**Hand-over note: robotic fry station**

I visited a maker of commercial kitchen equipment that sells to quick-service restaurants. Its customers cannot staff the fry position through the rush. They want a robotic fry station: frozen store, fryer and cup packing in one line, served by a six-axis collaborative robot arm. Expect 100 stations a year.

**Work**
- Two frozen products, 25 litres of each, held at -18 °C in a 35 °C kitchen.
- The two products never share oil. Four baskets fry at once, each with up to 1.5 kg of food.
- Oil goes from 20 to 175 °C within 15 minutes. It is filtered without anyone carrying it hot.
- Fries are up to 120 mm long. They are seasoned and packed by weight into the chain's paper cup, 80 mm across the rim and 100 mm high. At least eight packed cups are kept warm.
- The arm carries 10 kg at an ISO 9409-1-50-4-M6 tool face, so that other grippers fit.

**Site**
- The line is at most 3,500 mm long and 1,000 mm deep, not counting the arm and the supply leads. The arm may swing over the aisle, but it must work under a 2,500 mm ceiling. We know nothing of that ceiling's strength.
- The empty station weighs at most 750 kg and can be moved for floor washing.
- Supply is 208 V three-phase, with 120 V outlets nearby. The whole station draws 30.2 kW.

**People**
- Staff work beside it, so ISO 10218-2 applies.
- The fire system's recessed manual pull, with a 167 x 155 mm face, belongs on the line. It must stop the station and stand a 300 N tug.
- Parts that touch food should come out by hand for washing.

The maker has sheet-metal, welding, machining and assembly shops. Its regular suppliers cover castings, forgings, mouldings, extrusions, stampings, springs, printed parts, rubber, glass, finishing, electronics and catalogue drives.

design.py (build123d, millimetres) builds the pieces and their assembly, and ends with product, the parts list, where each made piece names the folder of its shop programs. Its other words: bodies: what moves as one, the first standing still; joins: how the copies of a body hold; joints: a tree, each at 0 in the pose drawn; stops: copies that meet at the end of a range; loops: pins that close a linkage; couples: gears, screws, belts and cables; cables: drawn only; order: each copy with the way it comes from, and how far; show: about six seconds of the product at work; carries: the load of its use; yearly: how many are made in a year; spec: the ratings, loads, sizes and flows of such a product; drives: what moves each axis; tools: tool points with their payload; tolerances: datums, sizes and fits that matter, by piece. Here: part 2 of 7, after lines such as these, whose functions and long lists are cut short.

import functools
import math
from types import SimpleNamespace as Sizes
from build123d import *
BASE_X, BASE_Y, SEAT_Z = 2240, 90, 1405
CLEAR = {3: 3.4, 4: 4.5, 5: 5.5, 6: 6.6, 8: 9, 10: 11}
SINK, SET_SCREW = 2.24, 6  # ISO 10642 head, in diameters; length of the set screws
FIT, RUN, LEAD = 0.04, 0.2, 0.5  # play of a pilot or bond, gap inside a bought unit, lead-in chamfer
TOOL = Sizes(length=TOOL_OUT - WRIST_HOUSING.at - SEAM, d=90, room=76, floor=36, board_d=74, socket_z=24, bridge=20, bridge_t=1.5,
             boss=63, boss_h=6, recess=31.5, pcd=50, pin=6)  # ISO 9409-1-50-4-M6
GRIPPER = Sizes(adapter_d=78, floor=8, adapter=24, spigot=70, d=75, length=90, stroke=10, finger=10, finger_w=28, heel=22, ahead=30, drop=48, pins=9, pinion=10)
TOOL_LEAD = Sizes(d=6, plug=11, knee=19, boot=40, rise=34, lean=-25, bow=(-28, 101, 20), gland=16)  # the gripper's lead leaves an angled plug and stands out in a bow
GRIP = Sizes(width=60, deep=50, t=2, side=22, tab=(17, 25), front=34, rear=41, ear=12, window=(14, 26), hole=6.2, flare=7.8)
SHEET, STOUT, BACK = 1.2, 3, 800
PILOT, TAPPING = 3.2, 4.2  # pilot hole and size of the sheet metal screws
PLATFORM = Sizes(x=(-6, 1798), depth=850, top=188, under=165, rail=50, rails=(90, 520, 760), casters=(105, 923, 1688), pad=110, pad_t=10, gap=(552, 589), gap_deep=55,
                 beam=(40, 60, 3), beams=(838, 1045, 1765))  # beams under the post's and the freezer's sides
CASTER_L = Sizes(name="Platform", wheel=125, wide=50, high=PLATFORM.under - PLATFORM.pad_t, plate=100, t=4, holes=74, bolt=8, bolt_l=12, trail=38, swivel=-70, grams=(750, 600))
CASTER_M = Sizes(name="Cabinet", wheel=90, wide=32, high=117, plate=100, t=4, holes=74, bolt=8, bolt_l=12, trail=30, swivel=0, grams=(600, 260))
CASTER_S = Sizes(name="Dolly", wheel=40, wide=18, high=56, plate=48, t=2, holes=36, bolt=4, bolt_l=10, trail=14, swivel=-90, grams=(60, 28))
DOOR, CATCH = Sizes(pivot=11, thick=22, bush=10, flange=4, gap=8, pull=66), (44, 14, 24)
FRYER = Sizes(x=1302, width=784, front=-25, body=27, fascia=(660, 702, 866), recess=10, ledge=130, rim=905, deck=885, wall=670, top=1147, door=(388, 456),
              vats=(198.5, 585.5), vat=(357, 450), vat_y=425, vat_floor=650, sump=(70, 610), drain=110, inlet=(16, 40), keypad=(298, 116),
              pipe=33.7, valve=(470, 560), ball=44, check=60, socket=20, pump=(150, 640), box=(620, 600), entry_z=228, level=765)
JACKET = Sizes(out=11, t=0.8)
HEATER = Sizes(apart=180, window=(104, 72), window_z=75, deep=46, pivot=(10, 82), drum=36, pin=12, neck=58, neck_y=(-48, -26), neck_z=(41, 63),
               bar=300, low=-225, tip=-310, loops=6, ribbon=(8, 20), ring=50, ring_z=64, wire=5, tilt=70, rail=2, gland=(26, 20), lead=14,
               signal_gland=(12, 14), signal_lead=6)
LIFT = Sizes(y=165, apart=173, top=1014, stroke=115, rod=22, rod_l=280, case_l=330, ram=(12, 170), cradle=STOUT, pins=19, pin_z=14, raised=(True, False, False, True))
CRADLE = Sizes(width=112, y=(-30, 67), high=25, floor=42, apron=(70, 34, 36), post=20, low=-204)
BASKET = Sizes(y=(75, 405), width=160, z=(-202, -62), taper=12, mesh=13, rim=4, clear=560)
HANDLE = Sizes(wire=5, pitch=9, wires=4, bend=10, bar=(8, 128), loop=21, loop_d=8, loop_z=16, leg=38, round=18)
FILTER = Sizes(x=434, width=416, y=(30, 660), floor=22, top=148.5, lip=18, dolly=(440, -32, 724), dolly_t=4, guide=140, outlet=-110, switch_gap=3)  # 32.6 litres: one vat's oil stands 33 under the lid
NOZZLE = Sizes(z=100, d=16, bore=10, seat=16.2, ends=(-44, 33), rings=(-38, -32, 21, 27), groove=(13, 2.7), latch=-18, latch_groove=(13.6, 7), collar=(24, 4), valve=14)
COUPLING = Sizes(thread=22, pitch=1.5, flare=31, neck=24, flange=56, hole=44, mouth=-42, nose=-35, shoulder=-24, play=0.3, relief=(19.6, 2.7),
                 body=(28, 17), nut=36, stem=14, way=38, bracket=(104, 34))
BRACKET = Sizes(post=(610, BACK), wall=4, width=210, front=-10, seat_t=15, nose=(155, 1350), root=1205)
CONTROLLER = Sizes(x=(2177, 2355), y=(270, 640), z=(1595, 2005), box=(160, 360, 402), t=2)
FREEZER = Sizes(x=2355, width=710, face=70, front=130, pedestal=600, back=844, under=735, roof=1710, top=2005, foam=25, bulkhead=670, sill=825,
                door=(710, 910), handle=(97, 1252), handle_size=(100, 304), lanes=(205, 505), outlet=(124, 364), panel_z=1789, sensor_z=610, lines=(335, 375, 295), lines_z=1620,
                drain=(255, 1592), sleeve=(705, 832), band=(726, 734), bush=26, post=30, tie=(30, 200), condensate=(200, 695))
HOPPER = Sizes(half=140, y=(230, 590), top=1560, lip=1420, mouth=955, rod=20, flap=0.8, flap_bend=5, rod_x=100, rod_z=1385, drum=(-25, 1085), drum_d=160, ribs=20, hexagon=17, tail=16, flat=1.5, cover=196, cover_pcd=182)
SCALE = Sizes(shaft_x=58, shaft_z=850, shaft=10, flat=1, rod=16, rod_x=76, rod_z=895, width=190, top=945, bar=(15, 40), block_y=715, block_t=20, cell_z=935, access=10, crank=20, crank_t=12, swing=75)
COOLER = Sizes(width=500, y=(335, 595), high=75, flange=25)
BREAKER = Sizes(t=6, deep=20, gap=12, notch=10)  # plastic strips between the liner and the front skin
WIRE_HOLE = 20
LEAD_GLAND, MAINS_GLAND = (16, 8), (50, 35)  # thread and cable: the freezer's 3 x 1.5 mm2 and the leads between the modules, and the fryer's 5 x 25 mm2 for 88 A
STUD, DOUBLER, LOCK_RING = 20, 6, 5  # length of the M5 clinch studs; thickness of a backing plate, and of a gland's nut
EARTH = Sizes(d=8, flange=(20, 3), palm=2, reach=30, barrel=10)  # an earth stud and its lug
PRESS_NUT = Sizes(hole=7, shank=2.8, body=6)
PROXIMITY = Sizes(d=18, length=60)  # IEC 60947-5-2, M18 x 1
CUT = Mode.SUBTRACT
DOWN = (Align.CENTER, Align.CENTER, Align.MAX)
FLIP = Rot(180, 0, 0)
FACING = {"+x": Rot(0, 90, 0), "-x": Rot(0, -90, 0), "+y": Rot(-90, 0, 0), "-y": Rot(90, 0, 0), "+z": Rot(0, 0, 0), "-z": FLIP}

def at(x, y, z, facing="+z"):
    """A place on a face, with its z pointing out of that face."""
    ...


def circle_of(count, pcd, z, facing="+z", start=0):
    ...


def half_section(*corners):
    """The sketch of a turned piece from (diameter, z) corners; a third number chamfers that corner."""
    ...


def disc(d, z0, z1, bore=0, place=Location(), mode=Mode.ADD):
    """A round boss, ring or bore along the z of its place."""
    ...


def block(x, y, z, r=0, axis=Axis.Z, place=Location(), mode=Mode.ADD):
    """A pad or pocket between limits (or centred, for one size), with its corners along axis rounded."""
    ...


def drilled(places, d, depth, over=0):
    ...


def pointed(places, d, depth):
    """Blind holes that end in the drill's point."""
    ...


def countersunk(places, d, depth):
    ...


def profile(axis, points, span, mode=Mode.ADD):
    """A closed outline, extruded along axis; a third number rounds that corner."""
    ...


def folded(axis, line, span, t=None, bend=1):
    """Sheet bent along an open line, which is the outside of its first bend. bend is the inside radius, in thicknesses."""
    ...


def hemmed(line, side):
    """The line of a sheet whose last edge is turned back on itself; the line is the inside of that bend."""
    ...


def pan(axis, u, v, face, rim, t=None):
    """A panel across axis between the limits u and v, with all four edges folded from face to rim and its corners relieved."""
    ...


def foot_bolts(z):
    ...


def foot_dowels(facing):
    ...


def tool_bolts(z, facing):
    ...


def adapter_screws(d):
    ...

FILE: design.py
def make_gripper_adapter():
    g = GRIPPER
    with BuildPart() as adapter:
        revolve(half_section((20, -4), (TOOL.recess - FIT, -4, LEAD), (TOOL.recess - FIT, 0), (g.adapter_d, 0, 1), (g.adapter_d, g.adapter, LEAD),
                             (g.spigot, g.adapter, LEAD), (g.spigot, g.floor), (20, g.floor)), Axis.Z)  # ISO 9409-1-50-4-M6
        drilled(tool_bolts(g.floor, "+z"), CLEAR[6], g.floor)
        drilled(circle_of(1, TOOL.pcd, 0, "-z", 180), TOOL.pin + 0.1, g.floor)
        countersunk(adapter_screws(g.adapter_d), 3, 7)
    return adapter.part


GRIPPER_END = GRIPPER.adapter + GRIPPER.length
GRIP_Z, OPEN_Y = GRIPPER_END + GRIPPER.ahead, GRIP.width / 2 + GRIPPER.stroke
RACK = math.pi * GRIPPER.pinion / 360  # a finger's travel for each degree of the pinion
FINGER_SCREWS = [at(x, OPEN_Y + GRIPPER.finger, GRIPPER_END + 11, "+y") for x in (-7, 7)]
FINGER_SINKS = FINGER_SCREWS + [screw * at(0, 0, -GRIPPER.finger, "-z") for screw in FINGER_SCREWS]
GRIPPER_GLAND = Rot(0, 0, 14) * at(0, GRIPPER.d / 2, GRIPPER_END - 35, "+y")


def finger_pins(side="+y"):
    """They are driven in from the finger's outer side."""
    return [at(GRIPPER.drop, 0, GRIP_Z + z, side) * Pos(0, 0, OPEN_Y + GRIPPER.finger) for z in (-GRIPPER.pins, GRIPPER.pins)]


def slide_rail(span, play=0, place=Location(), mode=Mode.ADD):
    """The T-shaped rack on which each of the gripper's slides runs."""
    x = GRIPPER.pinion / 2 + RUN
    block((x - play, x + 10 + play), span, (GRIPPER_END - 11 - play, GRIPPER_END - 5 + play), place=place, mode=mode)
    block((x + 3 - play, x + 7 + play), span, (GRIPPER_END - 6, GRIPPER_END + 0.2), place=place, mode=mode)


def gripper_pinion(play=0, mode=Mode.ADD):
    disc(GRIPPER.pinion + 12 * play, GRIPPER_END - 11 - play, GRIPPER_END - 5 + play, mode=mode)
    disc(6 + play, GRIPPER_END - 35 - play, GRIPPER_END - 6, mode=mode)


def make_gripper_pinion():
    with BuildPart() as pinion:
        gripper_pinion()
    return pinion.part


def make_gripper_case():
    """Electric parallel gripper; x points to the fingers' tips."""
    g = GRIPPER
    with BuildPart() as case:
        revolve(half_section((0, g.adapter - 9), (g.spigot - FIT, g.adapter - 9, LEAD), (g.spigot - FIT, g.adapter), (g.d, g.adapter), (g.d, GRIPPER_END, 4), (0, GRIPPER_END)), Axis.Z)
        revolve(half_section((0, -3), (12, -3), (12, 7), (8, TOOL_LEAD.gland), (0, TOOL_LEAD.gland)).moved(GRIPPER_GLAND), Axis(GRIPPER_GLAND))
        for turn in (0, 180):
            slide_rail(g.d + 2, 0.05, Rot(0, 0, turn), CUT)
        gripper_pinion(0.05, CUT)
        drilled(adapter_screws(g.spigot), 3, 8)
    return case.part


def make_gripper_slide():
    with BuildPart() as slide:
        slide_rail((-15, OPEN_Y))
        block(26, (OPEN_Y - 20, OPEN_Y), (GRIPPER_END + 0.2, GRIPPER_END + 18))
        drilled(FINGER_SCREWS, 5, GRIPPER.finger + 12)
    return slide.part


def make_gripper_finger():
    """Its toe carries the two pins, so that the gripper's case stays in front of the grip's tabs."""
    g, back = GRIPPER, GRIPPER_END + 2
    front, toe, sole = back + g.finger_w, GRIP_Z + g.pins + 7, g.drop + 7
    with BuildPart() as finger:
        profile("y", [(-g.heel, back, 3), (sole, back, 3), (sole, toe, 3), (g.drop - 8, toe, 3), (g.drop - 20, front, 6), (-g.heel, front, 8)], (OPEN_Y, OPEN_Y + g.finger))
        countersunk(FINGER_SINKS, 5, g.finger)  # on both faces, so that it serves on either side
        drilled(finger_pins(), 6, g.finger)
    return finger.part


# ---------------------------------------------------------------- station: parts that all modules share
def make_tapping_screw(length):
    with BuildPart() as screw:
        revolve(half_section((0, -length), (0.8, -length), (TAPPING, 3.4 - length), (TAPPING, 0), (8, 0), (8, 3.5, 1.4), (0, 3.5)), Axis.Z)
    return screw.part


def make_snap_bush(hole, bore, wall):
    """A flanged plastic bush that clips into a hole in sheet."""
    with BuildPart() as bush:
        revolve(half_section((bore, 1.5), (hole + 4, 1.5), (hole + 4, 0), (hole, 0), (hole, -wall), (hole + 0.8, -wall), (hole - 1, -wall - 3), (bore, -wall - 3)), Axis.Z)
    return bush.part


def hexagon(across, z0, z1):
    with BuildSketch(Plane.XY.offset(z0)) as flats:
        RegularPolygon(across / 2, 6, major_radius=False)
    extrude(flats.sketch, amount=z1 - z0)


def make_press_nut():
    """Its knurled shank cuts into the hole; the knurl is drawn as a low swell"""
    n = PRESS_NUT
    with BuildPart() as nut:
        revolve(half_section((5, -n.shank), (n.hole + 0.08, -n.shank, 0.3), (n.hole + 0.08, 0), (10, 0), (10, n.body), (5, n.body)), Axis.Z)
    return nut.part


def make_clinch_stud():
    with BuildPart() as stud:
        disc(5, 0, STUD)
    return stud.part


def make_earth_stud():
    wide, high = EARTH.flange
    with BuildPart() as stud:
        disc(wide, 0, high)
        disc(EARTH.d, 0, STUD)
    return stud.part


def make_lock_nut(d, across, high):
    with BuildPart() as nut:
        hexagon(across, 0, high - 0.3 * d)
        disc(across - 0.6, 0, high)
        disc(d, 0, high, mode=CUT)
    return nut.part


def make_dome_nut():
    with BuildPart() as nut:  # DIN 1587, M4
        hexagon(7, 0, 3.2)
        disc(6.6, 0, 8)
        fillet(nut.edges().group_by(Axis.Z)[-1], 3.2)
        disc(4, 0, 4.8, mode=CUT)
    return nut.part


def make_knurled_nut():
    with BuildPart() as nut:
        revolve(half_section((5, 0), (10, 0), (10, 6.5), (20, 6.5), (20, 11.5), (5, 11.5)), Axis.Z)
    return nut.part


def make_thumb_screw():
    with BuildPart() as screw:
        revolve(half_section((0, -12), (6, -12), (6, 0), (12, 0), (12, 10), (24, 10), (24, 15), (0, 15)), Axis.Z)  # DIN 464
    return screw.part


def make_earth_lug():
    e = EARTH
    with BuildPart() as lug:
        disc(2 * e.d, 0, e.palm)
        block((-e.reach / 2, 0), e.barrel - 1, (0, e.palm))
        block((-e.reach, -e.reach / 2), e.barrel, (0, e.barrel), r=3, axis=Axis.X)
        disc(e.d + 0.4, 0, e.palm, mode=CUT)
    return lug.part


def make_gland(thread, cord):
    with BuildPart() as gland:
        hexagon(thread + 5, 0, 5)
        revolve(half_section((0, -10), (thread, -10), (thread, 5), (thread + 3, 5), (thread + 3, thread + 2, 3), (0, thread + 2)), Axis.Z)
        disc(cord, -10, thread + 2, mode=CUT)
    return gland.part


def make_gland_nut(thread):
    with BuildPart() as nut:
        hexagon(thread + 6, 0, LOCK_RING)
        disc(thread, 0, LOCK_RING, mode=CUT)
    return nut.part


def make_proximity_switch():
    with BuildPart() as switch:
        disc(PROXIMITY.d, 0, PROXIMITY.length)
    return switch.part


def make_mains_plug():
    with BuildPart() as plug:
        block(26, (0, 38), (0, 26), r=6, axis=Axis.Y)
        for x in (-6.35, 6.35):  # NEMA 5-15P
            block(1.5, (38, 54), 6.3, place=Pos(x, 0, 18))
        disc(4.8, 38, 57, place=at(0, 0, 6.1, "+y"))
    return plug.part


def make_doubler(span, screws):
    """A tapped backing plate under thin sheet"""
    with BuildPart() as plate:
        block(160, span, (-SHEET - DOUBLER, -SHEET), r=8)
        drilled(screws, 5, 30)
    return plate.part


def make_set_screw(d):
    with BuildPart() as screw:
        disc(d, -SET_SCREW, 0)
    return screw.part


def caster_bolts(c, z):
    return circle_of(4, c.holes * math.sqrt(2), z, "-z", 45)


def caster_axle(c):
    return Rot(0, 0, c.swivel) * at(c.trail, 0, c.wheel / 2 - c.high, "+y")


def make_caster_fork(c):
    r, low, half = 0.36 * c.plate, c.wheel / 2 - c.high, c.wide / 2 + 1
    with BuildPart() as legs:
        for span in ((half, half + c.t), (-half - c.t, -half)):
            profile("y", [(-0.7 * r, -2 * c.t), (0.7 * r, -2 * c.t), (c.trail + 0.5 * r, low - 0.4 * r, 0.3 * r), (c.trail - 0.25 * r, low - 0.4 * r, 0.3 * r)], span)
        if c is CASTER_M:  # the brake's rocker
            rocker = [(0, -8), (34, 12), (34, 20), (0, 8), (-34, 20), (-34, 12)]
            profile("y", [(c.trail + x, low + z) for x, z in rocker], (-half - 2.5 * c.t, -half - c.t))
        if c is CASTER_L:  # the side brake's short cam lever, and the axle's nut
            profile("y", [(c.trail + x, low + z, 3) for x, z in ((-9, -9), (9, -9), (24, 16), (-24, 16))], (half + c.t, half + 2 * c.t))
            with BuildSketch(Plane(at(c.trail, -half - c.t, low, "-y"))):
                RegularPolygon(9.5, 6, major_radius=False)
            extrude(amount=2 * c.t)
    with BuildPart() as fork:
        block(c.plate, c.plate, (-c.t, 0), r=2 * c.t)
        disc(2 * r, -3.5 * c.t, 0)
        add(legs.part.moved(Rot(0, 0, c.swivel)))
        disc(c.wheel / 10, -half - 2 * c.t, half + 2 * c.t, place=caster_axle(c))
        drilled(caster_bolts(c, -c.t), CLEAR[c.bolt], c.t)
    return fork.part


def make_caster_wheel(c):
    d, w = c.wheel, c.wide / 2
    side = [(d / 10 + 0.1, w), (0.25 * d, w), (0.3 * d, w / 2), (0.62 * d, w / 2), (0.68 * d, w), (d, w, w / 3)]
    with BuildPart() as wheel:
        revolve(half_section(*side, *[(p[0], -p[1], *p[2:]) for p in side[::-1]]), Axis.Z)
        if c is CASTER_L:
            for rib in circle_of(6, 0.45 * d, 0):
                block(0.24 * d, 4, c.wide - 4, place=rib)
    return wheel.part


def make_caster_pad():
    with BuildPart() as pad:
        block(PLATFORM.pad, PLATFORM.pad, (0, PLATFORM.pad_t), r=8)
        drilled(caster_bolts(CASTER_L, 0), 8, PLATFORM.pad_t)
    return pad.part


def door_skin(size, thick=DOOR.thick):
    """A door about its pivots: it runs along x, and its face looks to -y."""
    width, high = size
    pan("y", (-DOOR.pivot, width - DOOR.pivot), (-high / 2, high / 2), -DOOR.pivot, thick - DOOR.pivot)
    block(DOOR.bush, DOOR.bush, 2 * high, r=1, mode=CUT)


def make_door(size):
    with BuildPart() as door:
        door_skin(size)
    return door.part


def stop_sector(half, z0, z1, mode=Mode.ADD):
    """The hinge's stop: a lug on the plate, in a wider gap of the bush's flange."""
    revolve(half_section((11, z0), (21, z0), (21, z1), (11, z1)).rotate(Axis.Z, -half), Axis.Z, 2 * half, mode=mode)


def make_hinge_plate(hinge):
    under = DOOR.flange + RUN
    with BuildPart() as plate:
        block(2 * DOOR.pivot, 2 * DOOR.pivot, (under, DOOR.gap), r=3)
        stop_sector(hinge.lug, 0.5, under)
        disc(11.4, 0, under, mode=CUT)
        disc(6, -10, under)
    return plate.part


def make_hinge_bush(hinge):
    with BuildPart() as bush:
        disc(20, 0, DOOR.flange)
        stop_sector(hinge.lug + hinge.swing - 45, 0, DOOR.flange, CUT)
        block(DOOR.bush - 0.2, DOOR.bush - 0.2, (-12, 0), r=1, place=Rot(0, 0, 45))
        disc(6.2, -12, DOOR.flange, mode=CUT)
    return bush.part


def make_door_strike():
    """Ferritic, for the catch's magnet"""
    with BuildPart() as strike:
        block(CATCH[0], 2, (0, CATCH[2] - DOOR.gap))
    return strike.part


def make_door_catch():
    with BuildPart() as catch:
        block(*CATCH[:2], (0, CATCH[2]), r=2)
    return catch.part


def make_door_pull(high):
    """A full-height finger groove on a door's free edge."""
    with BuildPart() as pull:
        folded("z", [(0, -DOOR.pivot + 3), (0, DOOR.pivot), (48, DOOR.pivot), (48, SHEET - DOOR.pivot), (DOOR.pull, SHEET - DOOR.pivot)], (-high / 2, high / 2))
    return pull.part


def cut_out(size, place, rim=8):
    """The opening for a clip-in unit of that face size."""
    block(size[0] - 2 * rim, size[1] - 2 * rim, 10, r=2, place=place, mode=CUT)


def clip_in(size, proud, deep, rim=8, r=4):
    w, h = size[0] - 2 * rim, size[1] - 2 * rim
    block(*size, (0, proud), r=r)
    block(w - 0.4, h - 0.4, (-deep, 0), r=2)
    profile("y", [(-w / 2 - 0.6, -SHEET), (w / 2 + 0.6, -SHEET), (w / 2 - 1, -8), (1 - w / 2, -8)], (-h / 4, h / 4))


def make_display(size, proud, deep, rim=8):
    with BuildPart() as unit:
        clip_in(size, proud, deep, rim)
        block(0.78 * size[0], 0.68 * size[1], (proud - 0.6, proud), mode=CUT)
    return unit.part


def make_stop_collar():
    with BuildPart() as collar:
        revolve(half_section((0, -45), (20, -45), (21, -8), (23.4, -SHEET), (22, -SHEET), (22, 0), (60, 0), (60, 2), (30, 2), (30, 14), (0, 14)), Axis.Z)  # IEC 60947-5-1, 22 mm
    return collar.part


def make_stop_button():
    with BuildPart() as button:
        revolve(half_section((0, 14), (24, 14), (24, 20), (40, 20), (40, 32, 4), (0, 32)), Axis.Z)
    return button.part


def make_plain_stop():
    with BuildPart() as button:
        revolve(half_section((0, -45), (20, -45), (21, -8), (23.4, -SHEET), (22, -SHEET), (22, 0), (30, 0), (30, 18), (40, 18), (40, 30, 4), (0, 30)), Axis.Z)
    return button.part


def ears(size, z=0):
    return [Pos(x, 0, z) for x in (-size[0] / 2 - 10, size[0] / 2 + 10)]


def make_eared_box(size):
    """A bought enclosure that is screwed down by two ears."""
    with BuildPart() as box:
        block(size[0], size[1], (0, size[2]), r=8)
        block(size[0] + 40, 40, (0, 3), r=6)
        drilled(ears(size, 3), CLEAR[5], 3)
    return box.part


def make_box_tube(w, h, wall, length):
    with BuildPart() as tube:
        with BuildSketch():
            RectangleRounded(w, h, 2 * wall)
            RectangleRounded(w - 2 * wall, h - 2 * wall, wall, mode=CUT)
        extrude(amount=length)
    return tube.part


# ---------------------------------------------------------------- platform, post and bracket
PUMP, SWITCH_BOX, RELAY_BOX, CONDENSATE_PAN = (130, 240, 150), (200, 110, 260), (220, 160, 90), (200, 120, 60)
DRAINS = (FRYER.vats[0] + FRYER.drain, FRYER.vats[1] - FRYER.drain)
RAIL_LENGTH = PLATFORM.x[1] - PLATFORM.x[0] - 16
SEAT_UNDER, BRACKET_INSIDE = SEAT_Z - BRACKET.seat_t, BRACKET.width - 2 * BRACKET.wall
SHORT_RAIL_LENGTH = PLATFORM.beams[0] - PLATFORM.beam[0] / 2 - PLATFORM.x[0] - 8
BEAM_LENGTH = PLATFORM.rails[-1] - PLATFORM.rails[0] - PLATFORM.rail
SUCTION = (FILTER.x + FILTER.outlet, FILTER.y[1] + 48)
BRACKET_Y = COUPLING.shoulder + COUPLING.play + STOUT  # the back of the socket's bracket, from its stem
COUPLING_SCREWS = [Pos(x, BRACKET_Y - 22, PLATFORM.top) for x in (-38, 38)]
PAN_SWITCH = Pos(FILTER.x, FILTER.y[1] - 15, PLATFORM.top)  # it sees the pan's lid only when the pan is home
FREEZER_INLET = (FREEZER.x + FREEZER.width / 2 - FRYER.x, 815)
FREEZER_EARTH = Pos(FREEZER_INLET[0] + 80, FREEZER_INLET[1], PLATFORM.top)
DECK_NUTS = [Pos(*where, PLATFORM.top - STOUT) * ear * FLIP for where, size in
             ((FRYER.pump, PUMP), (FRYER.box, SWITCH_BOX), ((FREEZER.x - FRYER.x + FREEZER.condensate[0], FREEZER.condensate[1]), CONDENSATE_PAN)) for ear in ears(size)]


def make_platform():
    p = PLATFORM
    with BuildPart() as deck:
        pan("z", p.x, (0, p.depth), p.top, p.under, STOUT)
        drilled([Pos(x, FRYER.vat_y, p.top) for x in DRAINS], 38, STOUT)
        drilled([Pos(*FREEZER_INLET, p.top)], LEAD_GLAND[0] + 0.4, STOUT)
        drilled([Pos(*SUCTION, p.top)], COUPLING.way, STOUT)
        drilled([Pos(*SUCTION, 0) * screw for screw in COUPLING_SCREWS], CLEAR[5], STOUT)
        drilled([PAN_SWITCH], PROXIMITY.d + 0.4, STOUT)
        block(p.gap, (-10, p.gap_deep), (p.under, p.top), r=4, mode=CUT)
        drilled(DECK_NUTS, PRESS_NUT.hole, STOUT)
    return deck.part


def make_arm_seat():
    b = BRACKET
    with BuildPart() as seat:
        block(BRACKET_INSIDE, (b.front + STOUT - BASE_Y, BACK - BASE_Y), (-b.seat_t, 0))
        drilled(foot_bolts(0), 8, b.seat_t)
        pointed([Rot(0, 0, 90) * p for p in foot_dowels("+z")], 6, 10)
    return seat.part


def make_bracket_side():
    """Post and gusset in one plate; the seat lies flush between two of them."""
    b = BRACKET
    with BuildPart() as side:
        profile("x", [(b.front, SEAT_Z), (b.front, b.nose[1], 2 * STOUT), (*b.nose, 3), (b.post[0], b.root, 3), (b.post[0], PLATFORM.top), (BACK, PLATFORM.top), (BACK, SEAT_Z)], (0, b.wall))
    return side.part


def make_post_wall():
    with BuildPart() as wall:
        block(BRACKET_INSIDE, (0, BRACKET.wall), (PLATFORM.top, SEAT_UNDER))
    return wall.part


def make_bracket_soffit():
    """Its front end is folded up as the bracket's nose. Level and high between the gussets, it closes the seat into a box against J2's twist"""
    b = BRACKET
    with BuildPart() as soffit:
        folded("x", [(b.front, SEAT_Z), (b.front, b.nose[1]), (b.post[0], b.nose[1])], (-BRACKET_INSIDE / 2, BRACKET_INSIDE / 2), STOUT)
    return soffit.part


def make_post_tie():
    """Braces the arm's post against the freezer's pedestal, which is a stiff wall along the line"""
    f = FREEZER
    with BuildPart() as tie:
        block((BASE_X + BRACKET.width / 2, f.x), (BRACKET.post[0], BRACKET.post[0] + f.tie[0]), (f.under - f.tie[1], f.under))
    return tie.part

CONTROLLER_AT = Pos(CONTROLLER.x[0] + 6 + CONTROLLER.box[0] / 2, sum(CONTROLLER.y) / 2, CONTROLLER.z[0] + CONTROLLER.t)
CONTROLLER_SCREWS = [at(x, y, -CONTROLLER.t, "-z") for x in (-55, 55) for y in (-120, 120)]


def make_controller_holder():
    c = CONTROLLER
    with BuildPart() as holder:
        folded("y", [(c.x[1], c.z[0]), (c.x[0], c.z[0]), (c.x[0], c.z[1]), (c.x[1], c.z[1])], c.y, c.t)
        drilled([CONTROLLER_AT * p for p in CONTROLLER_SCREWS], CLEAR[5], c.t)
    return holder.part


def make_control_box():
    w, d, h = CONTROLLER.box
    with BuildPart() as box:
        block(w, d, (0, h), r=10, axis=Axis.Y)
        disc(20, 0, 2, place=at(w / 2 - 26, -d / 2, h - 48, "-y"))  # lit power button
        drilled(CONTROLLER_SCREWS, 5, 14)
    return box.part


# ---------------------------------------------------------------- fryer
FRYER_INSIDE = (SHEET, FRYER.width - SHEET)
FASCIA_TILT = math.degrees(math.atan2(FRYER.recess - FRYER.front, FRYER.fascia[2] - FRYER.fascia[1]))
KEYPADS = [Pos(x, (FRYER.front + FRYER.recess) / 2, sum(FRYER.fascia[1:]) / 2) * Rot(90 - FASCIA_TILT, 0, 0) for x in FRYER.vats]
LIFT_XS = [x + side * LIFT.apart / 2 for x in FRYER.vats for side in (-1, 1)]
LIFT_SCREWS = [Pos(x, 0, SHEET) for x in (-21, 21)]
HEATER_XS = (-HEATER.apart / 2, HEATER.apart / 2)
HEATER_PIVOT = Pos(0, *HEATER.pivot)
HEATER_GLAND = at(0, HEATER.deep, HEATER.window_z, "+y")
SIGNAL_GLAND = HEATER_GLAND * Pos(24, 20, 0)
HEATER_SCREWS = [HEATER_GLAND * Pos(x, 0, HEATER.rail) for x in (-38, 38)]
HANGER_SCREWS = [at(x, -SHEET, 205, "-y") for x in (-121, 121)]
VAT_TOP = FRYER.deck - SHEET
RIM, RIM_LENGTH = FRYER.rim - FRYER.deck, FRYER.wall - FRYER.ledge - 1.5
VALVE_MOTOR = (70, 80, 80)
VATS_AT = [Pos(x, FRYER.vat_y, 0) * Rot(0, 0, 180 * k) for k, x in enumerate(FRYER.vats)]
LEVEL_PROBE = at(0, FRYER.vat[1] / 2, FRYER.level, "+y")
FRYER_INLETS = [at(FRYER.box[0] + x, BACK, FRYER.entry_z, "+y") for x in (-70, -120, -170, 70)]
FRYER_MAINS, FRYER_EARTH = at(FRYER.box[0], BACK, FRYER.entry_z, "+y"), at(FRYER.width - SHEET, BACK - 60, 380, "-x")
HATCH, HATCH_AT = (660, 110), at(FRYER.width / 2, BACK, FRYER.deck + 82, "+y")
WIRING_HATCH, WIRING_HATCH_AT = (660, 280), at(FRYER.width / 2, BACK, 430, "+y")  # pump and contactor box go in here, and are wired from here
CRADLE_SCREWS = circle_of(2, 13, LIFT.cradle, start=90)


def hatch_screws(size):
    return [Pos(x * size[0] / 2, y * (size[1] / 2 + 12), SHEET) for x in (-1, 0, 1) for y in (-1, 1)]


def cut_hatch(size, place):
    block(*size, 10, r=10, place=place, mode=CUT)
    drilled([place * p for p in hatch_screws(size)], PILOT, 2 * SHEET)


def make_fryer_side():
    f, (low, knee, high) = FRYER, FRYER.fascia
    with BuildPart() as side:
        profile("x", [(f.body, PLATFORM.top), (f.body, low), (f.front, low, 2), (f.front, knee), (f.recess, high), (f.front, high, 2), (f.front, f.rim, 2),
                      (f.wall, f.rim), (f.wall, f.top, 2), (BACK, f.top), (BACK, PLATFORM.top)], (0, SHEET))
    return side.part


def make_fryer_back():
    left, right = FRYER_INSIDE
    with BuildPart() as back:
        folded("z", [(left, BACK - 25), (left, BACK), (right, BACK), (right, BACK - 25)], (PLATFORM.top, FRYER.top - SHEET))
        drilled([Pos(-FRYER.x, 0, 0) * p for p in tie_bolts(1)], CLEAR[8], SHEET)
        drilled(FRYER_INLETS, LEAD_GLAND[0] + 0.4, SHEET)
        drilled([FRYER_MAINS], MAINS_GLAND[0] + 0.4, SHEET)
        cut_hatch(HATCH, HATCH_AT)
        cut_hatch(WIRING_HATCH, WIRING_HATCH_AT)
    return back.part


def make_service_cover(size):
    """Lets a cabinet's heat out, and comes off for the screws and leads behind it"""
    with BuildPart() as cover:
        block(size[0] + 44, size[1] + 44, (0, SHEET), r=6)
        drilled(hatch_screws(size), 5, SHEET)
        with BuildSketch():
            with GridLocations(124, 22, 5, 4):
                SlotOverall(100, 8)
        extrude(amount=SHEET, mode=CUT)
    return cover.part


def make_fryer_deck():
    f = FRYER
    with BuildPart() as deck:
        folded("x", [(BACK, f.top), (f.wall, f.top), (f.wall, f.deck), (f.ledge - 10, f.deck)], FRYER_INSIDE)
        for x in f.vats:
            block(f.vat[0] - 2 * SHEET, f.vat[1] - 2 * SHEET, 10, r=3, place=Pos(x, f.vat_y, f.deck), mode=CUT)
            drilled([Pos(x, f.wall, f.deck) * p for p in HANGER_SCREWS], PILOT, 2 * SHEET)
            for side in HEATER_XS:
                block(*HEATER.window, 10, r=1, place=at(x + side, f.wall, f.deck + HEATER.window_z, "+y"), mode=CUT)
        for x in LIFT_XS:
            drilled([Pos(x, LIFT.y, f.deck)], LIFT.rod + 1, SHEET)
            drilled([Pos(x, LIFT.y, VAT_TOP) * p for p in LIFT_SCREWS], CLEAR[5], SHEET)
    return deck.part


def make_fryer_ledge():
    f = FRYER
    with BuildPart() as ledge:
        folded("x", [(f.ledge, f.deck), (f.ledge, f.rim), (f.front, f.rim), (f.front, f.fascia[2]), (f.recess, f.fascia[2])], FRYER_INSIDE)
    return ledge.part


def make_fryer_fascia():
    f, (low, knee, high) = FRYER, FRYER.fascia
    with BuildPart() as fascia:
        folded("x", [(f.body - 12, low), (f.front, low), (f.front, knee), (f.recess, high)], FRYER_INSIDE)
        for place in KEYPADS:
            cut_out(f.keypad, place)
    return fascia.part


def make_fryer_keypad():
    with BuildPart() as pad:
        clip_in(FRYER.keypad, 2, 40)
        with BuildSketch(Plane.XY.offset(2)):
            for x, y, pitch, count in ((-61, -28, 19.5, 6), (61, -28, 19.5, 6), (0, 4, 25, 5), (0, 32, 25, 3)):
                with Locations((x, y)), GridLocations(pitch, 0, count, 1):
                    RectangleRounded(16, 16, 3)
        extrude(amount=2)
        for x in (-88, 88):
            block(80, 24, (1.4, 2), place=Pos(x, 32, 0), mode=CUT)  # displays
    return pad.part


def make_fryer_pull(hand):
    """hand is -1 on the left door and 1 on the right."""
    with BuildPart() as pull:
        folded("x", hemmed([(0, 0), (0, -16), (-20, -52)], 1), (0, 150))
        with BuildSketch(Plane((0, 0, -16), x_dir=(1, 0, 0), z_dir=(0, -36, 20))):
            Polygon((151, -2), (135, -38), (135, -45), (151, -45), align=None)
        extrude(amount=8, both=True, mode=CUT)
        if hand < 0:
            mirror(about=Plane.YZ, mode=Mode.REPLACE)
    return pull.part


def vat_line(out=0):
    """The vat's section, or one that lies so far outside it: the floor falls to a cold zone under the element"""
    f = FRYER
    half = [(f.vat[1] / 2 + out, VAT_TOP), (f.vat[1] / 2 + out, f.vat_floor - out), (f.sump[0] / 2, f.sump[1] - out)]
    return [(-y, z) for y, z in half] + half[::-1]


def make_vat():
    """Filled to 105 under the deck it holds 23 litres: a lowered basket stands 80 in the oil, a raised one 35 over it."""
    f, w = FRYER, FRYER.vat[0]
    with BuildPart() as vat:
        folded("x", vat_line(), (SHEET - w / 2, w / 2 - SHEET))
        drilled([at(f.drain, 0, f.sump[1], "-z")], f.pipe - 4, SHEET)
        drilled([at(-f.drain, 0, f.sump[1], "-z")], f.inlet[0] - 4, SHEET)  # filtered oil comes back here
        drilled([LEVEL_PROBE], 10.2, SHEET)
    return vat.part


def make_vat_jacket():
    """A second wall of bright sheet round 10 of still air keeps the vat's heat from the lifts and the contactors"""
    f, j, half = FRYER, JACKET, FRYER.vat[0] / 2 + JACKET.out - JACKET.t
    with BuildPart() as jacket:
        folded("x", vat_line(j.out), (-half, half), j.t)
        for x, d in ((f.drain, f.pipe), (-f.drain, f.inlet[0])):
            drilled([at(x, 0, f.sump[1] - j.out, "-z")], d + 4, j.t)
        drilled([LEVEL_PROBE], 20, 0, over=j.out)
    return jacket.part


def make_vat_end(out=0, t=SHEET):
    """The end of the vat, or of its jacket."""
    first, *bends, last = vat_line(out)
    with BuildPart() as end:
        profile("x", [first, *[(*p, 2 * t) for p in bends], last], (0, t))
    return end.part


def make_pipe(d, length):
    with BuildPart() as pipe:
        disc(d, 0, length, bore=d - 4)
    return pipe.part


VALVE_LENGTH = FRYER.valve[1] - FRYER.valve[0]
RETURN_Z = FRYER.sump[1] - FRYER.inlet[1] + FRYER.socket - FRYER.check
VALVE_STEM = at(0, 0, VALVE_LENGTH / 2, "-y")


def make_drain_valve():
    f, long = FRYER, VALVE_LENGTH
    with BuildPart() as valve:
        revolve(half_section((f.pipe, 0), (40, 0), (40, 22), (54, 28), (54, long - 28), (40, long - 22), (40, long), (f.pipe, long),
                             (f.pipe, long - f.socket), (28, long - f.socket), (28, f.socket), (f.pipe, f.socket)), Axis.Z)
        disc(28, 20, 50, place=VALVE_STEM)
        block(*VALVE_MOTOR[:2], (50, 50 + VALVE_MOTOR[2]), r=8, place=VALVE_STEM)
        with Locations(VALVE_STEM):
            Sphere((f.ball + 0.1) / 2, mode=CUT)
        disc(12.1, 0, 70.1, place=VALVE_STEM, mode=CUT)
    return valve.part


def make_valve_ball():
    """Ball and stem, shut."""
    with BuildPart() as ball:
        Sphere(FRYER.ball / 2)
        disc(12, 0, 70)
        disc(26, -FRYER.ball, FRYER.ball, place=FACING["+x"], mode=CUT)
    return ball.part


def make_return_valve():
    """Its spring keeps it shut against the vat's oil, so the hose is wet only while the pump runs"""
    f = FRYER
    with BuildPart() as valve:
        disc(22, 0, f.check)
        hexagon(27, 18, f.check - f.socket - 2)
        disc(f.inlet[0], f.check - f.socket, f.check, mode=CUT)
    return valve.part


def make_basket_hanger():
    with BuildPart() as hanger:
        folded("x", [(0, 215), (0, 195), (-15, 195), (-15, 160), (-36, 134)], (-178, 178))
        drilled(HANGER_SCREWS, 5, SHEET)
    return hanger.part


def make_heater():
    """Tilt-up immersion heater: two pivot drums with their stop fins, their necks, the elements' loops, and the ring that lifts it."""
    h = HEATER
    (front, rear), (under, over), (y, z), (thick, high) = h.neck_y, h.neck_z, h.pivot, h.ribbon
    wide, pitch, wire_y = h.window[0] - 9, h.bar / h.loops, front + h.wire / 2 + 0.5
    with BuildPart() as heater:
        for x in HEATER_XS:
            axle = at(x, y, z, "+x")
            disc(h.drum, -wide / 2, wide / 2, place=axle)
            disc(h.pin, -wide / 2 - 3, wide / 2 + 3, place=axle)
            block(h.neck, (0, h.drum / 2 + 7), (0, 5), place=Pos(x, y, z) * Rot(h.tilt, 0, 0))
            profile("x", [(y + 10, z), (y + 10, under, 10), (rear, under, 2), (rear, h.low), (front, h.low), (front, over, 14), (0, over), (0, z)], (x - h.neck / 2, x + h.neck / 2))
            disc(h.wire - 1, 0, h.apart / 2, place=Pos(0, wire_y, -13) * Rot(0, math.copysign(135, x), 0))
        block(h.bar, h.neck_y, (h.low, h.low + high + 2))
        disc(h.wire, -18, h.ring_z - h.ring / 2 + h.wire / 2, place=Pos(0, wire_y, 0))
        disc(h.ring, -h.wire / 2 - 0.2, h.wire / 2 + 0.2, bore=h.ring - 2 * h.wire, place=at(0, wire_y, h.ring_z, "+y"))
        with BuildSketch(Plane.XY.offset(h.low)):  # 3.5 m of flat sheath: 7 W on each square centimetre
            with Locations((0, (h.tip + rear - 2) / 2)), GridLocations(pitch, 0, h.loops, 1):
                SlotOverall(rear - 2 - h.tip, pitch - 2 * thick, rotation=90)
                SlotOverall(rear - 2 - h.tip - 2 * thick, pitch - 4 * thick, rotation=90, mode=CUT)
        extrude(amount=high)
    return heater.part


def make_heater_head():
    """Holds a drum's friction hinge and spring. The neck lies on its floor when the heater is down, the fin on its ledge when it is up"""
    h, (y, z) = HEATER, HEATER.pivot
    (wide, high), back = (v - 0.6 for v in h.window), y + h.drum / 2 + 9
    with BuildPart() as head:
        block(wide, high, (-h.deep, 0), r=1.5, place=HEATER_GLAND)
        block(wide - 8, (0, back - 7), (h.neck_z[0], h.window_z + high / 2 - 1.5), mode=CUT)
        block(h.neck + 2, (0, back), (z, h.window_z + high / 2 - 1.5), mode=CUT)
        disc(h.pin + 0.1, 1 - wide / 2, wide / 2 - 1, place=at(0, y, z, "+x"), mode=CUT)
        disc(h.gland[0], 0, h.gland[1], place=HEATER_GLAND)
        disc(h.signal_gland[0], 0, h.signal_gland[1], place=SIGNAL_GLAND)
        drilled(HEATER_SCREWS, 5, 14)
    return head.part


def make_heater_rail():
    """Welded behind the deck's rear wall, it carries both heads of a heater"""
    h = HEATER
    back, half, long = h.deep + h.rail, h.window[1] / 2 + 5, (h.apart + h.window[0]) / 2
    with BuildPart() as rail:
        folded("x", [(SHEET, h.window_z - half), (back, h.window_z - half), (back, h.window_z + half), (SHEET, h.window_z + half)], (-long, long), h.rail)
        for x in HEATER_XS:
            drilled([Pos(x, 0, 0) * p for p in HEATER_SCREWS], CLEAR[5], h.rail)
            drilled([Pos(x, h.rail, 0) * HEATER_GLAND], h.gland[0] + 6, h.rail)
            drilled([Pos(x, h.rail, 0) * SIGNAL_GLAND], h.signal_gland[0] + 6, h.rail)
    return rail.part


def make_level_probe():
    """Tells when the oil is back in its vat"""
    with BuildPart() as probe:
        revolve(half_section((0, -14), (10, -14, 1), (10, 0), (16, 0), (16, 30, 1), (0, 30)), Axis.Z)
    return probe.part


def make_lift_case():
    """It guides more than half of the raised rod, so that the overhung basket does not cock it"""
    with BuildPart() as case:
        block(56, 44, (-LIFT.case_l, 0), r=8)
        disc(LIFT.rod + 0.1, -LIFT.rod_l, 0, mode=CUT)
        drilled(LIFT_SCREWS, 5, 14)
    return case.part


def make_lift_ram():
    """It can only push. Rod, cradle and basket come down on it by their own weight, 33 N when full, and a hand lifts them at any time"""
    (square, long), foot = LIFT.ram, -LIFT.rod_l
    with BuildPart() as ram:
        disc(LIFT.rod, foot - 12, foot)
        block(square, square, (foot, foot + long), r=1)
    return ram.part


def make_lift_rod():
    (square, long), foot = LIFT.ram, -LIFT.rod_l
    with BuildPart() as rod:
        disc(LIFT.rod, foot, 0)
        block(square + 0.1, square + 0.1, (foot, foot + long + 2), mode=CUT)
        drilled(CRADLE_SCREWS, 5, LIFT.cradle + 12)
    return rod.part


POST_TOP = 2.5 * LIFT.cradle
WIRE_Y, WIRE_Z, BAR_Z = BASKET.y[0] - HANDLE.wire / 2, GRIP.side + HANDLE.wire / 2, BASKET.z[0] + 3


def cradle_pins(z):
    return circle_of(2, 2 * LIFT.pins, z)


def make_basket_cradle():
    """A channel that takes the basket's grip. Its sides run on to the posts, and its floor ends in an apron behind the rod."""
    c, t, half = CRADLE, LIFT.cradle, CRADLE.width / 2
    (wide, narrow, deep), relief = c.apron, c.floor - 3 * t
    with BuildPart() as cradle:
        folded("y", [(-half, c.high), (-half, 0), (half, 0), (half, c.high)], (c.y[0], relief), t)
        for x in (-half, half - t):
            block((x, x + t), (relief, c.y[1] - RUN), (POST_TOP, c.high))
        fillet(cradle.edges().filter_by(Axis.X).group_by(Axis.Z)[-1], 2)
        folded("x", [(relief, t), (c.floor, t), (c.floor, -deep / 2)], (-wide / 2, wide / 2), t)
        profile("y", [(-wide / 2, -deep / 2), (-narrow / 2, -deep, 4), (narrow / 2, -deep, 4), (wide / 2, -deep / 2)], (c.floor - t, c.floor))
        drilled(cradle_pins(t), 6, t)
        drilled(CRADLE_SCREWS, CLEAR[5], t)
    return cradle.part


def make_cradle_post():
    """An angle that reaches down into the vat. The basket's bar leans on two of them, so that the pins only locate the grip."""
    c = CRADLE
    with BuildPart() as post:
        folded("z", [(c.post, 0), (0, 0), (0, c.post)], (c.low, POST_TOP), LIFT.cradle)
    return post.part


def grip_holes():
    """Flared holes: the fingers' pins enter from both sides, the cradle's from below."""
    half = GRIP.width / 2
    return [at(x, y, LIFT.pin_z, side) for y in (-GRIPPER.pins, GRIPPER.pins) for x, side in ((-half, "-x"), (half, "+x"))], [p * FLIP for p in cradle_pins(0)]


def make_basket_grip():
    """A folded tray with two tabs at each end. The handle's wires lie between the tabs, and the rear ones end in ears."""
    g, t, x, y = GRIP, GRIP.t, GRIP.width / 2, GRIP.deep / 2
    with BuildPart() as grip:
        pan("z", (-x, x), (-y, y), 0, g.side, t)
        for span in (g.tab, (-g.tab[1], -g.tab[0])):
            profile("y", [(span[0], g.side), (span[1], g.side), (span[1], g.front, 2), (span[0], g.front, 2)], (-y, t - y))
            folded("x", [(y - t, g.side), (y - t, g.rear), (y - t + g.ear, g.rear)], span, t)
        block(*g.window, (0, t), r=6, mode=CUT)  # clears the cradle's screws
        for holes in grip_holes():
            drilled(holes, g.hole, t)
            with Locations(*holes):
                Cone(g.hole / 2, g.flare / 2, (g.flare - g.hole) / 2, align=DOWN, mode=CUT)
    return grip.part


def make_handle_wire():
    """Four of them rise from the basket's front and run forward over the grip."""
    low = BAR_Z + HANDLE.bar[0] / 2
    with BuildPart() as wire:
        with BuildLine(Plane.YZ):
            FilletPolyline((WIRE_Y, low), (WIRE_Y, WIRE_Z), (-GRIP.deep / 2, WIRE_Z), radius=HANDLE.bend)
        with BuildSketch(Plane((0, WIRE_Y, low))):
            Circle(HANDLE.wire / 2)
        sweep()
    return wire.part


def make_basket_bar():
    d, long = HANDLE.bar
    with BuildPart() as bar:
        disc(d, -long / 2, long / 2)
    return bar.part


def make_handle_loop():
    x, front = HANDLE.loop, -HANDLE.leg - HANDLE.round
    with BuildPart() as loop:
        with BuildLine():
            FilletPolyline((-x, 0), (-x, front), (x, front), (x, 0), radius=HANDLE.round)
        with BuildSketch(Plane((-x, 0, 0), z_dir=(0, -1, 0))):
            Circle(HANDLE.loop_d / 2)
        sweep()
    return loop.part


def mesh_wall(plane, below, above, high):
    """A wall of wire mesh, drawn coarser than it is woven"""
    columns, rows = round(above / BASKET.mesh), 3
    corner = lambda u, v: plane.from_local_coords(((u - 0.5) * (below + (above - below) * v), v * high))
    cell = lambda u0, u1, v0, v1: Wire.make_polygon([corner(u0, v0), corner(u1, v0), corner(u1, v1), corner(u0, v1)])
    gaps = lambda count, length: [((4 + k * (length - 6) / count) / length, (2 + (k + 1) * (length - 6) / count) / length) for k in range(count)]
    mesh = Face(cell(0, 1, 0, 1), [cell(*u, *v) for u in gaps(columns, above) for v in gaps(rows, high)])
    return Solid.extrude(mesh, plane.z_dir * -SHEET)


def make_fry_basket():
    (front, rear), (low, high), half = BASKET.y, BASKET.z, BASKET.width / 2 - BASKET.taper
    long, deep, middle = rear - front, high - low, Axis((0, (front + rear) / 2, 0), (0, 0, 1))
    end = mesh_wall(Plane((0, front, low), (1, 0, 0), (0, -1, 0)), 2 * half, BASKET.width, deep)
    side = mesh_wall(Plane((half, middle.position.Y, low), (0, 1, 0), (deep, 0, -BASKET.taper)), long, long, math.hypot(deep, BASKET.taper))
    floor = mesh_wall(Plane((-half, middle.position.Y, low), (0, 1, 0), (0, 0, -1)), long, long, 2 * half)
    with BuildPart() as rim:
        for inset, mode in ((0, Mode.ADD), (BASKET.rim, CUT)):
            block(BASKET.width + 2 - 2 * inset, (front + inset, rear - inset), (high - 1, high - 1 + BASKET.rim), r=1, mode=mode)
    with BuildPart() as basket:
        add([floor, end, side, end.rotate(middle, 180), side.rotate(middle, 180), rim.part], clean=False)
    return basket.part


DOLLY_TOP = CASTER_S.high + FILTER.dolly_t
OIL_OUTLET = at(FILTER.outlet, FILTER.y[1] + SHEET, NOZZLE.z, "+y")
NOZZLE_GROOVES = [*((z, NOZZLE.groove) for z in NOZZLE.rings), (NOZZLE.latch, NOZZLE.latch_groove)]
SOCKET_MOUTH, SOCKET_BORE, SOCKET_BRANCH = at(0, 0, COUPLING.nose, "-z"), COUPLING.stem / 2 + 2 - COUPLING.nose, at(0, -COUPLING.body[0] / 2, 0, "-y")
STEM_Z = (NOZZLE.z + 8, PLATFORM.top + 15)
SPANNER_HOLES = circle_of(2, (COUPLING.nut + COUPLING.flange) / 2, COUPLING.shoulder)
LEAF_SCREW = Pos(FILTER.outlet, OIL_OUTLET.position.Y + NOZZLE.latch, NOZZLE.z + 17)
DOLLY_CASTERS = [Pos(x, y, CASTER_S.high) for x in (-175, 175) for y in (FILTER.dolly[1] + CASTER_S.plate / 2 + 1, FILTER.dolly[2] - CASTER_S.plate / 2 - 1)]


def make_filter_pan():
    f, half = FILTER, FILTER.width / 2
    with BuildPart() as tub:
        side = [(half + f.lip, f.top), (half - SHEET, f.top), (half - SHEET, f.floor + SHEET)]
        folded("y", side + [(-x, z) for x, z in side[::-1]], f.y)
    return tub.part


def make_filter_pan_end(rear):
    half = FILTER.width / 2
    with BuildPart() as end:
        profile("y", [(-half, FILTER.top), (-half, FILTER.floor, 2 * SHEET), (half, FILTER.floor, 2 * SHEET), (half, FILTER.top)], (0, SHEET))
        if rear:
            drilled([Pos(0, -FILTER.y[1], 0) * OIL_OUTLET], 16.3, SHEET)
    return end.part


def make_filter_pan_lid():
    """Lies on the pan's lips, with its two flanges inside the pan's ends"""
    f, top, half = FILTER, FILTER.top + SHEET, FILTER.width / 2
    front, rear = f.y[0] + 0.5, f.y[1] - 0.5
    with BuildPart() as lid:
        folded("x", [(front, top - 20), (front, top), (rear, top), (rear, top - 20)], (2 - half, half - 2))
        block(f.width + 2 * f.lip, (front + 3, rear - 3), (f.top, top), r=3)
        drilled([Pos(x - f.x, FRYER.vat_y, top) for x in DRAINS], 60, SHEET)
    return lid.part


def make_filter_leaf():
    """It hangs 2 over the pan's floor on the nozzle's tail, where a thumb screw keeps it, and stands on a foot at the front. Its mesh is drawn solid"""
    n, low, rear, outlet = NOZZLE, FILTER.floor + SHEET + 2, FILTER.y[1] - 5, Pos(FILTER.outlet, 0, 0)
    riser = outlet * Pos(0, rear - 48, 0)
    with BuildPart() as leaf:
        block(340, (rear - 300, rear), (low, low + 6), r=10)
        block(300, (rear - 290, rear - 280), (low - 2, low))
        disc(20, low, n.z, place=riser)
        block(30, (rear - 60, rear), (n.z - 15, LEAF_SCREW.position.Z), r=4, place=outlet)
        drilled([OIL_OUTLET], n.seat, 2 - n.ends[0])
        drilled([OIL_OUTLET], n.bore, 16 - n.ends[0])
        disc(n.bore + 4, low + 2, n.z + 6, place=riser, mode=CUT)
        drilled([LEAF_SCREW], 6, 12)
    return leaf.part


def make_oil_nozzle():
    n, (tail, nose), (collar, thick) = NOZZLE, NOZZLE.ends, NOZZLE.collar
    with BuildPart() as nozzle:
        revolve(half_section((n.bore, tail), (n.d, tail, 1.5), (n.d, 0), (collar, 0), (collar, thick), (n.d, thick), (n.d, nose, 1.5), (n.bore, nose)), Axis.Z)
        for z, (root, wide) in NOZZLE_GROOVES:
            disc(n.d + 1, z - wide / 2, z + wide / 2, bore=root, mode=CUT)
    return nozzle.part


def make_check_cartridge():
    """Only the pump's suction opens it, so the pan keeps its oil when it is pulled out"""
    n = NOZZLE
    with BuildPart() as valve:
        revolve(half_section((n.bore - 2, 0), (n.bore + FIT, 0), (n.bore + FIT, n.valve, LEAD), (n.bore - 2, n.valve)), Axis.Z)
    return valve.part


def make_o_ring(bore, cord):
    with BuildPart() as ring:
        Torus((bore + cord) / 2, cord / 2)
    return ring.part


def make_oil_socket():
    """Its flange and nut stand loosely on either side of the bracket, so that it follows the nozzle; its stem passes the platform freely."""
    c, back, (body, end), (root, wide) = COUPLING, BRACKET_Y + COUPLING.play, COUPLING.body, COUPLING.relief
    with BuildPart() as socket:
        revolve(half_section((0, c.nose), (c.thread, c.nose, LEAD), (c.thread, c.shoulder), (c.neck, c.shoulder), (c.neck, back), (c.flange, back), (c.flange, back + 3),
                             (body, back + 3), (body, end, 1), (0, end)), Axis.Z)
        disc(c.neck, c.shoulder - wide, c.shoulder, bore=root, mode=CUT)  # relief of the M22 x 1.5
        pointed([SOCKET_MOUTH], NOZZLE.seat, SOCKET_BORE)
        with Locations(SOCKET_MOUTH):
            Cone(NOZZLE.seat / 2, NOZZLE.seat / 2 + 1, 1, align=DOWN, mode=CUT)
        drilled([SOCKET_BRANCH], c.stem + 0.1, body / 2 - 3)
    return socket.part


def make_socket_nut():
    """Its flare catches the nozzle up to 7 off its middle as the pan is pushed home. A pin spanner draws it against the socket's neck."""
    c, under = COUPLING, COUPLING.shoulder - 3
    with BuildPart() as nut:
        revolve(half_section((c.flare, c.mouth), (c.nut, c.mouth, LEAD), (c.nut, under), (c.flange, under), (c.flange, c.shoulder), (c.thread, c.shoulder), (c.thread, c.nose)), Axis.Z)
        drilled(SPANNER_HOLES, 4, 3)
    return nut.part


def make_socket_bracket():
    c, (wide, flange), top = COUPLING, COUPLING.bracket, PLATFORM.top - STOUT
    low = NOZZLE.z - c.flange / 2 - 3
    with BuildPart() as bracket:
        folded("x", [(BRACKET_Y, low), (BRACKET_Y, top), (BRACKET_Y - flange, top)], (-wide / 2, wide / 2), STOUT)
        fillet(bracket.edges().filter_by(Axis.Y).group_by(Axis.Z)[0], 30)
        drilled([at(0, BRACKET_Y, NOZZLE.z, "+y")], c.hole, STOUT)
        drilled(COUPLING_SCREWS, PRESS_NUT.hole, 2 * STOUT)
    return bracket.part


def make_centring_ring():
    """Soft sponge between the socket's neck and its bracket: it brings the socket back to the middle."""
    with BuildPart() as ring:
        disc(COUPLING.hole + 1, -STOUT, 0, bore=COUPLING.neck - 1)
    return ring.part


def make_filter_dolly():
    f, (width, front, rear) = FILTER, FILTER.dolly
    with BuildPart() as dolly:
        block(width, (front, rear), (CASTER_S.high, DOLLY_TOP), r=6)
        block(f.width + RUN, (f.y[0] - SHEET - RUN / 2, f.y[1] + SHEET + RUN / 2), 200, mode=CUT)  # the pan hangs through it, between the casters
        drilled([p * bolt for p in DOLLY_CASTERS for bolt in caster_bolts(CASTER_S, 0)], CLEAR[CASTER_S.bolt], f.dolly_t)
    return dolly.part


def make_pan_guide():
    """The pan's lip passes 5 over its flange, whose ends lead the pan in"""
    inner, outer, half = FILTER.width / 2 + 2, FILTER.width / 2 + FILTER.lip + 8, 260
    with BuildPart() as guide:
        folded("y", [(inner, FILTER.guide), (outer, FILTER.guide), (outer, PLATFORM.under - 2), (outer + 20, PLATFORM.under - 2)], (-half, half), 2)
        for end in (-1, 1):
            profile("z", [(inner, end * (half - 40)), (inner + 10, end * half), (inner, end * half)], (FILTER.guide, FILTER.guide + 2), CUT)
    return guide.part


# ---------------------------------------------------------------- freezer dispenser
WALL = SHEET + 2 * FREEZER.foam
COLD = Sizes(x=(WALL, FREEZER.width - WALL), y=(FREEZER.front + SHEET, FREEZER.bulkhead - 2 * FREEZER.foam), z=(FREEZER.under + WALL, FREEZER.roof - WALL))
FREEZER_INSIDE = (SHEET, FREEZER.width - SHEET)
BAY_Y = FREEZER.bulkhead + STOUT
CELL_Y = BAY_Y + SCALE.bar[0]
LINER_Y = (COLD.y[0] + BREAKER.gap, COLD.y[1])
DOORWAY = Sizes(x=(COLD.x[0] + SHEET + BREAKER.t, COLD.x[1] - SHEET - BREAKER.t), z=(FREEZER.sill, COLD.z[1] - SHEET - BREAKER.t))
POST_LENGTH = FREEZER.under + SHEET - PLATFORM.top
COOLER_AT = Pos(FREEZER.width / 2, sum(COOLER.y) / 2, COLD.z[1] - SHEET)
COOLER_STUDS = [at(side * (COOLER.width + COOLER.flange) / 2, y, 0, "-z") for side in (-1, 1) for y in (-90, 90)]
LID_SCREWS = ([Pos(FREEZER.width / 2 + x, FREEZER.front - 12, FREEZER.top + SHEET) for x in (-300, 0, 300)],
              [at(FREEZER.width / 2 + x, FREEZER.back + SHEET, FREEZER.roof - 12, "+y") for x in (-300, 300)])
LID_WIRES = [at(x, FREEZER.back + SHEET, FREEZER.roof + 35, "+y") for x in (60, 100)]
DOOR_SWITCH = Pos(50, FREEZER.face + 30, FREEZER.roof + SHEET)
DOOR_THICK = WALL + SHEET
FREEZER_DOOR_AT = Pos(FREEZER.width - DOOR.pivot, FREEZER.face + DOOR.pivot, FREEZER.roof - DOOR.gap - FREEZER.door[1] / 2) * Rot(0, 180, 0)
HANDLE_AT = FREEZER_DOOR_AT.inverse() * at(FREEZER.handle[0], FREEZER.face, FREEZER.handle[1], "-y")
THERMOSTAT, ROCKER, SENSOR = (96, 54), (30, 36), (98, 48)
OUTLETS_AT = [Pos(x, sum(HOPPER.y) / 2, 0) for x in FREEZER.lanes]
OUTLET_MOUTH = BASKET.y[1] - BASKET.y[0] - 30
BAND_WIRES = [at(x + 90, FREEZER.pedestal, FREEZER.under - 25, "-y") for x in FREEZER.lanes]
HEADER = Sizes(switch=104, thermostats=(203, 334), stop=620)
BULKHEAD_SCREWS, UPPER_SCREWS, LOWER_SCREWS = (800, 1220, 1640), (780, 1075, 1370, 1665), (230, 460, 690)
RELAY_BOX_AT = at(FREEZER.width / 2, BAY_Y, 1490, "+y")
DRUM_AT = at(HOPPER.drum[0], 0, HOPPER.drum[1], "+y")
DRUM_MOTOR_SCREWS = circle_of(4, 130, BAY_Y + 5, start=45)
CELL_SCREWS = [[at(side * x, y, SCALE.cell_z, "+y") for x in (40, 56)] for side, y in ((-1, CELL_Y + 16), (1, SCALE.block_y + SCALE.block_t))]
CELL_ACCESS = [at(p.position.X, SCALE.block_y + SCALE.block_t, SCALE.cell_z, "+y") for p in CELL_SCREWS[0]]
GATE_MOTOR_AT = at(-SCALE.shaft_x, SCALE.block_y + SCALE.block_t, SCALE.shaft_z, "+y")
GATE_MOTOR_SCREWS = circle_of(2, 56, 3)


def pair(x, y, z, facing="+y"):
    return [at(side * x, y, z, facing) for side in (-1, 1)]


def side_screws(y, heights):
    return [[at(x, y, z, side) for z in heights] for x, side in ((0, "-x"), (FREEZER.width, "+x"))]


def cut_outlets(grow=0):
    for x in FREEZER.lanes:
        block(FREEZER.outlet[0] + grow, FREEZER.outlet[1] + grow, (FREEZER.under - 1, COLD.z[0] + 5), place=Pos(x, sum(HOPPER.y) / 2, 0), mode=CUT)


def service_ways(y, facing="+y"):
    """For the refrigerant lines, the cooler's lead and its drain hose; they are puttied"""
    return [at(x, y, z, facing) for x, z in (*((x, FREEZER.lines_z) for x in FREEZER.lines), FREEZER.drain)]


def back_wall_holes(rod, y=BAY_Y):
    """Ways through the back wall for the shafts, rods and lines"""
    lane = ((pair(HOPPER.rod_x, y, HOPPER.rod_z), rod), (pair(SCALE.shaft_x, y, SCALE.shaft_z) + pair(SCALE.rod_x, y, SCALE.rod_z) + [DRUM_AT * Pos(0, 0, y)], FREEZER.bush))
    return [([Pos(x, 0, 0) * p for x in FREEZER.lanes for p in places], d) for places, d in lane] + [(service_ways(y), WIRE_HOLE)]


def cut_back_wall(rod=HOPPER.rod + 0.5):
    for places, d in back_wall_holes(rod):
        drilled(places, d, 60)


def make_freezer_side():
    f = FREEZER
    with BuildPart() as side:
        profile("x", [(f.pedestal, PLATFORM.top), (f.pedestal, f.under), (f.front, f.under), (f.front, f.top), (f.back, f.top, 3), (f.back, PLATFORM.top)], (0, SHEET))
        drilled(side_screws(f.bulkhead + 18, BULKHEAD_SCREWS)[0] + side_screws(f.back - 14, UPPER_SCREWS + LOWER_SCREWS)[0], CLEAR[5], SHEET)
    return side.part


def make_freezer_belly():
    f = FREEZER
    with BuildPart() as belly:
        folded("x", [(f.pedestal + SHEET, PLATFORM.top), (f.pedestal + SHEET, f.under + SHEET), (f.front, f.under + SHEET)], FREEZER_INSIDE)
        cut_outlets()
        drilled(BAND_WIRES, WIRE_HOLE, SHEET)
        for x in f.lanes:
            cut_out(SENSOR, at(x, f.pedestal, f.sensor_z, "-y"))
    return belly.part


def make_freezer_front():
    f = FREEZER
    with BuildPart() as front:
        folded("x", [(f.front, f.under + SHEET), (f.front, f.roof), (f.bulkhead + 30, f.roof)], FREEZER_INSIDE)
        block(DOORWAY.x, (f.front - 1, f.front + 3), DOORWAY.z, r=4, axis=Axis.Y, mode=CUT)
        drilled([CONDENSER_AT * p for p in CONDENSER_FEET], 5, SHEET)
    return front.part


def on_header(x):
    return at(x, FREEZER.face, FREEZER.panel_z, "-y")


def make_freezer_header():
    f = FREEZER
    with BuildPart() as header:
        pan("y", (0, f.width), (f.roof, f.top), f.face, f.front)
        cut_out(ROCKER, on_header(HEADER.switch), 3)
        for x in HEADER.thermostats:
            cut_out(THERMOSTAT, on_header(x), 12.5)  # 71 x 29
        drilled([on_header(HEADER.stop)], 22.3, SHEET)
        drilled([DOOR_SWITCH], PROXIMITY.d + 0.4, SHEET)
        drilled(LID_SCREWS[0], PILOT, 2 * SHEET)
    return header.part


def make_thermostat():
    with BuildPart() as unit:
        clip_in(THERMOSTAT, 4, 60, 12.5)
        block(52, 28, (3.4, 4), mode=CUT)
        with BuildSketch(Plane.XY.offset(4)):
            with GridLocations(72, 18, 2, 2):
                RectangleRounded(12, 12, 2)
        extrude(amount=1)
    return unit.part


def make_basket_sensor():
    with BuildPart() as sensor:
        clip_in(SENSOR, 14, 25)
        revolve(half_section((0, 14), (24, 14), (24, 17), (44, 17, 2), (44, 27, 3), (0, 27)), Axis.Z)
    return sensor.part

def make_freezer_lid():
    """Closes the machine bay above and behind. The condenser breathes through slots too narrow for a finger, none of them over a terminal"""
    f, top, back = FREEZER, FREEZER.top + SHEET, FREEZER.back + SHEET
    with BuildPart() as lid:
        folded("x", [(f.front - 25, top), (back, top), (back, f.roof - 25)], (0, f.width))
        for place, rows in ((Pos(f.width / 2, CONDENSER_AT.position.Y, top), 18), (at(f.width / 2, back, f.top - 125, "+y"), 10)):
            with BuildSketch(Plane(place)):
                with GridLocations(220, 20, 3, rows):
                    SlotOverall(200, 8)
            extrude(amount=-SHEET, mode=CUT)
        drilled(LID_SCREWS[0] + LID_SCREWS[1], 5, SHEET)
        drilled(LID_WIRES, WIRE_HOLE, SHEET)
    return lid.part


def make_liner():
    (left, right), (front, back) = COLD.x, LINER_Y
    with BuildPart() as liner:
        folded("z", [(left, front), (left, back), (right, back), (right, front)], (COLD.z[0] + SHEET, COLD.z[1] - SHEET))
        cut_back_wall()
    return liner.part


def make_liner_end(outlets):
    with BuildPart() as end:
        block(COLD.x, LINER_Y, (COLD.z[0], COLD.z[0] + SHEET))
        if outlets:
            cut_outlets()
        else:
            drilled([Pos(FREEZER.width / 2, sum(COOLER.y) / 2, COLD.z[0]) * p for p in COOLER_STUDS], 5, SHEET)
    return end.part


def make_breaker(side):
    """The liner ends short of the front skin; these strips close the gap. The frame heater's two ends pass the short top one"""
    (left, right), (sill, lintel), t = DOORWAY.x, DOORWAY.z, BREAKER.t
    x, z = {"sill": ((left - t, right + t), (COLD.z[0] + SHEET, sill)), "side": ((-t, 0), (sill, lintel + t)), "top": ((left + BREAKER.notch, right), (lintel, lintel + t))}[side]
    with BuildPart() as strip:
        block(x, (COLD.y[0], COLD.y[0] + BREAKER.deep), z)
    return strip.part


def make_wall_bush(d, lip=0.4):
    """Lines a way through the foam. Its lip closes round the shaft or rod; the thin ones are too limp to load the scale"""
    hole, wall = FREEZER.bush, BAY_Y - COLD.y[1] + SHEET
    with BuildPart() as bush:
        revolve(half_section((d, 1.5), (hole + 6, 1.5), (hole + 6, 0), (hole, 0), (hole, -wall), (hole + 1.6, -wall), (hole - 1, -wall - 3), (hole - 3, -wall - 3),
                             (hole - 3, 1.5 - lip), (d, 1.5 - lip)), Axis.Z)
    return bush.part


def make_side_insulation():
    f = FREEZER
    with BuildPart() as foam:
        block((0, f.foam), (COLD.y[0] + 2, f.bulkhead), (f.under + SHEET, f.roof - SHEET))
    return foam.part


def make_flat_insulation(outlets):
    f = FREEZER
    with BuildPart() as foam:
        block(COLD.x, (COLD.y[0] + 2, f.bulkhead), (f.under + SHEET, f.under + SHEET + f.foam))
        if outlets:
            cut_outlets(2 * (BREAKER.t - SHEET))
    return foam.part


def make_back_insulation():
    with BuildPart() as foam:
        block(COLD.x, (COLD.y[1], COLD.y[1] + FREEZER.foam), COLD.z)
        cut_back_wall(HOPPER.rod + 2)
    return foam.part


def make_outlet_sleeve(inside):
    """Half of an outlet's sleeve under the belly, which the flap closes, or of its collar on the liner's floor, which ends 8 under the weighing bucket."""
    f = FREEZER
    w, d = f.outlet[0] / 2, f.outlet[1] / 2
    with BuildPart() as sleeve:
        folded("z", [(SHEET - w, d), (w, d), (w, -d)], (COLD.z[0], f.sleeve[1]) if inside else (f.sleeve[0], f.under + SHEET))
    return sleeve.part
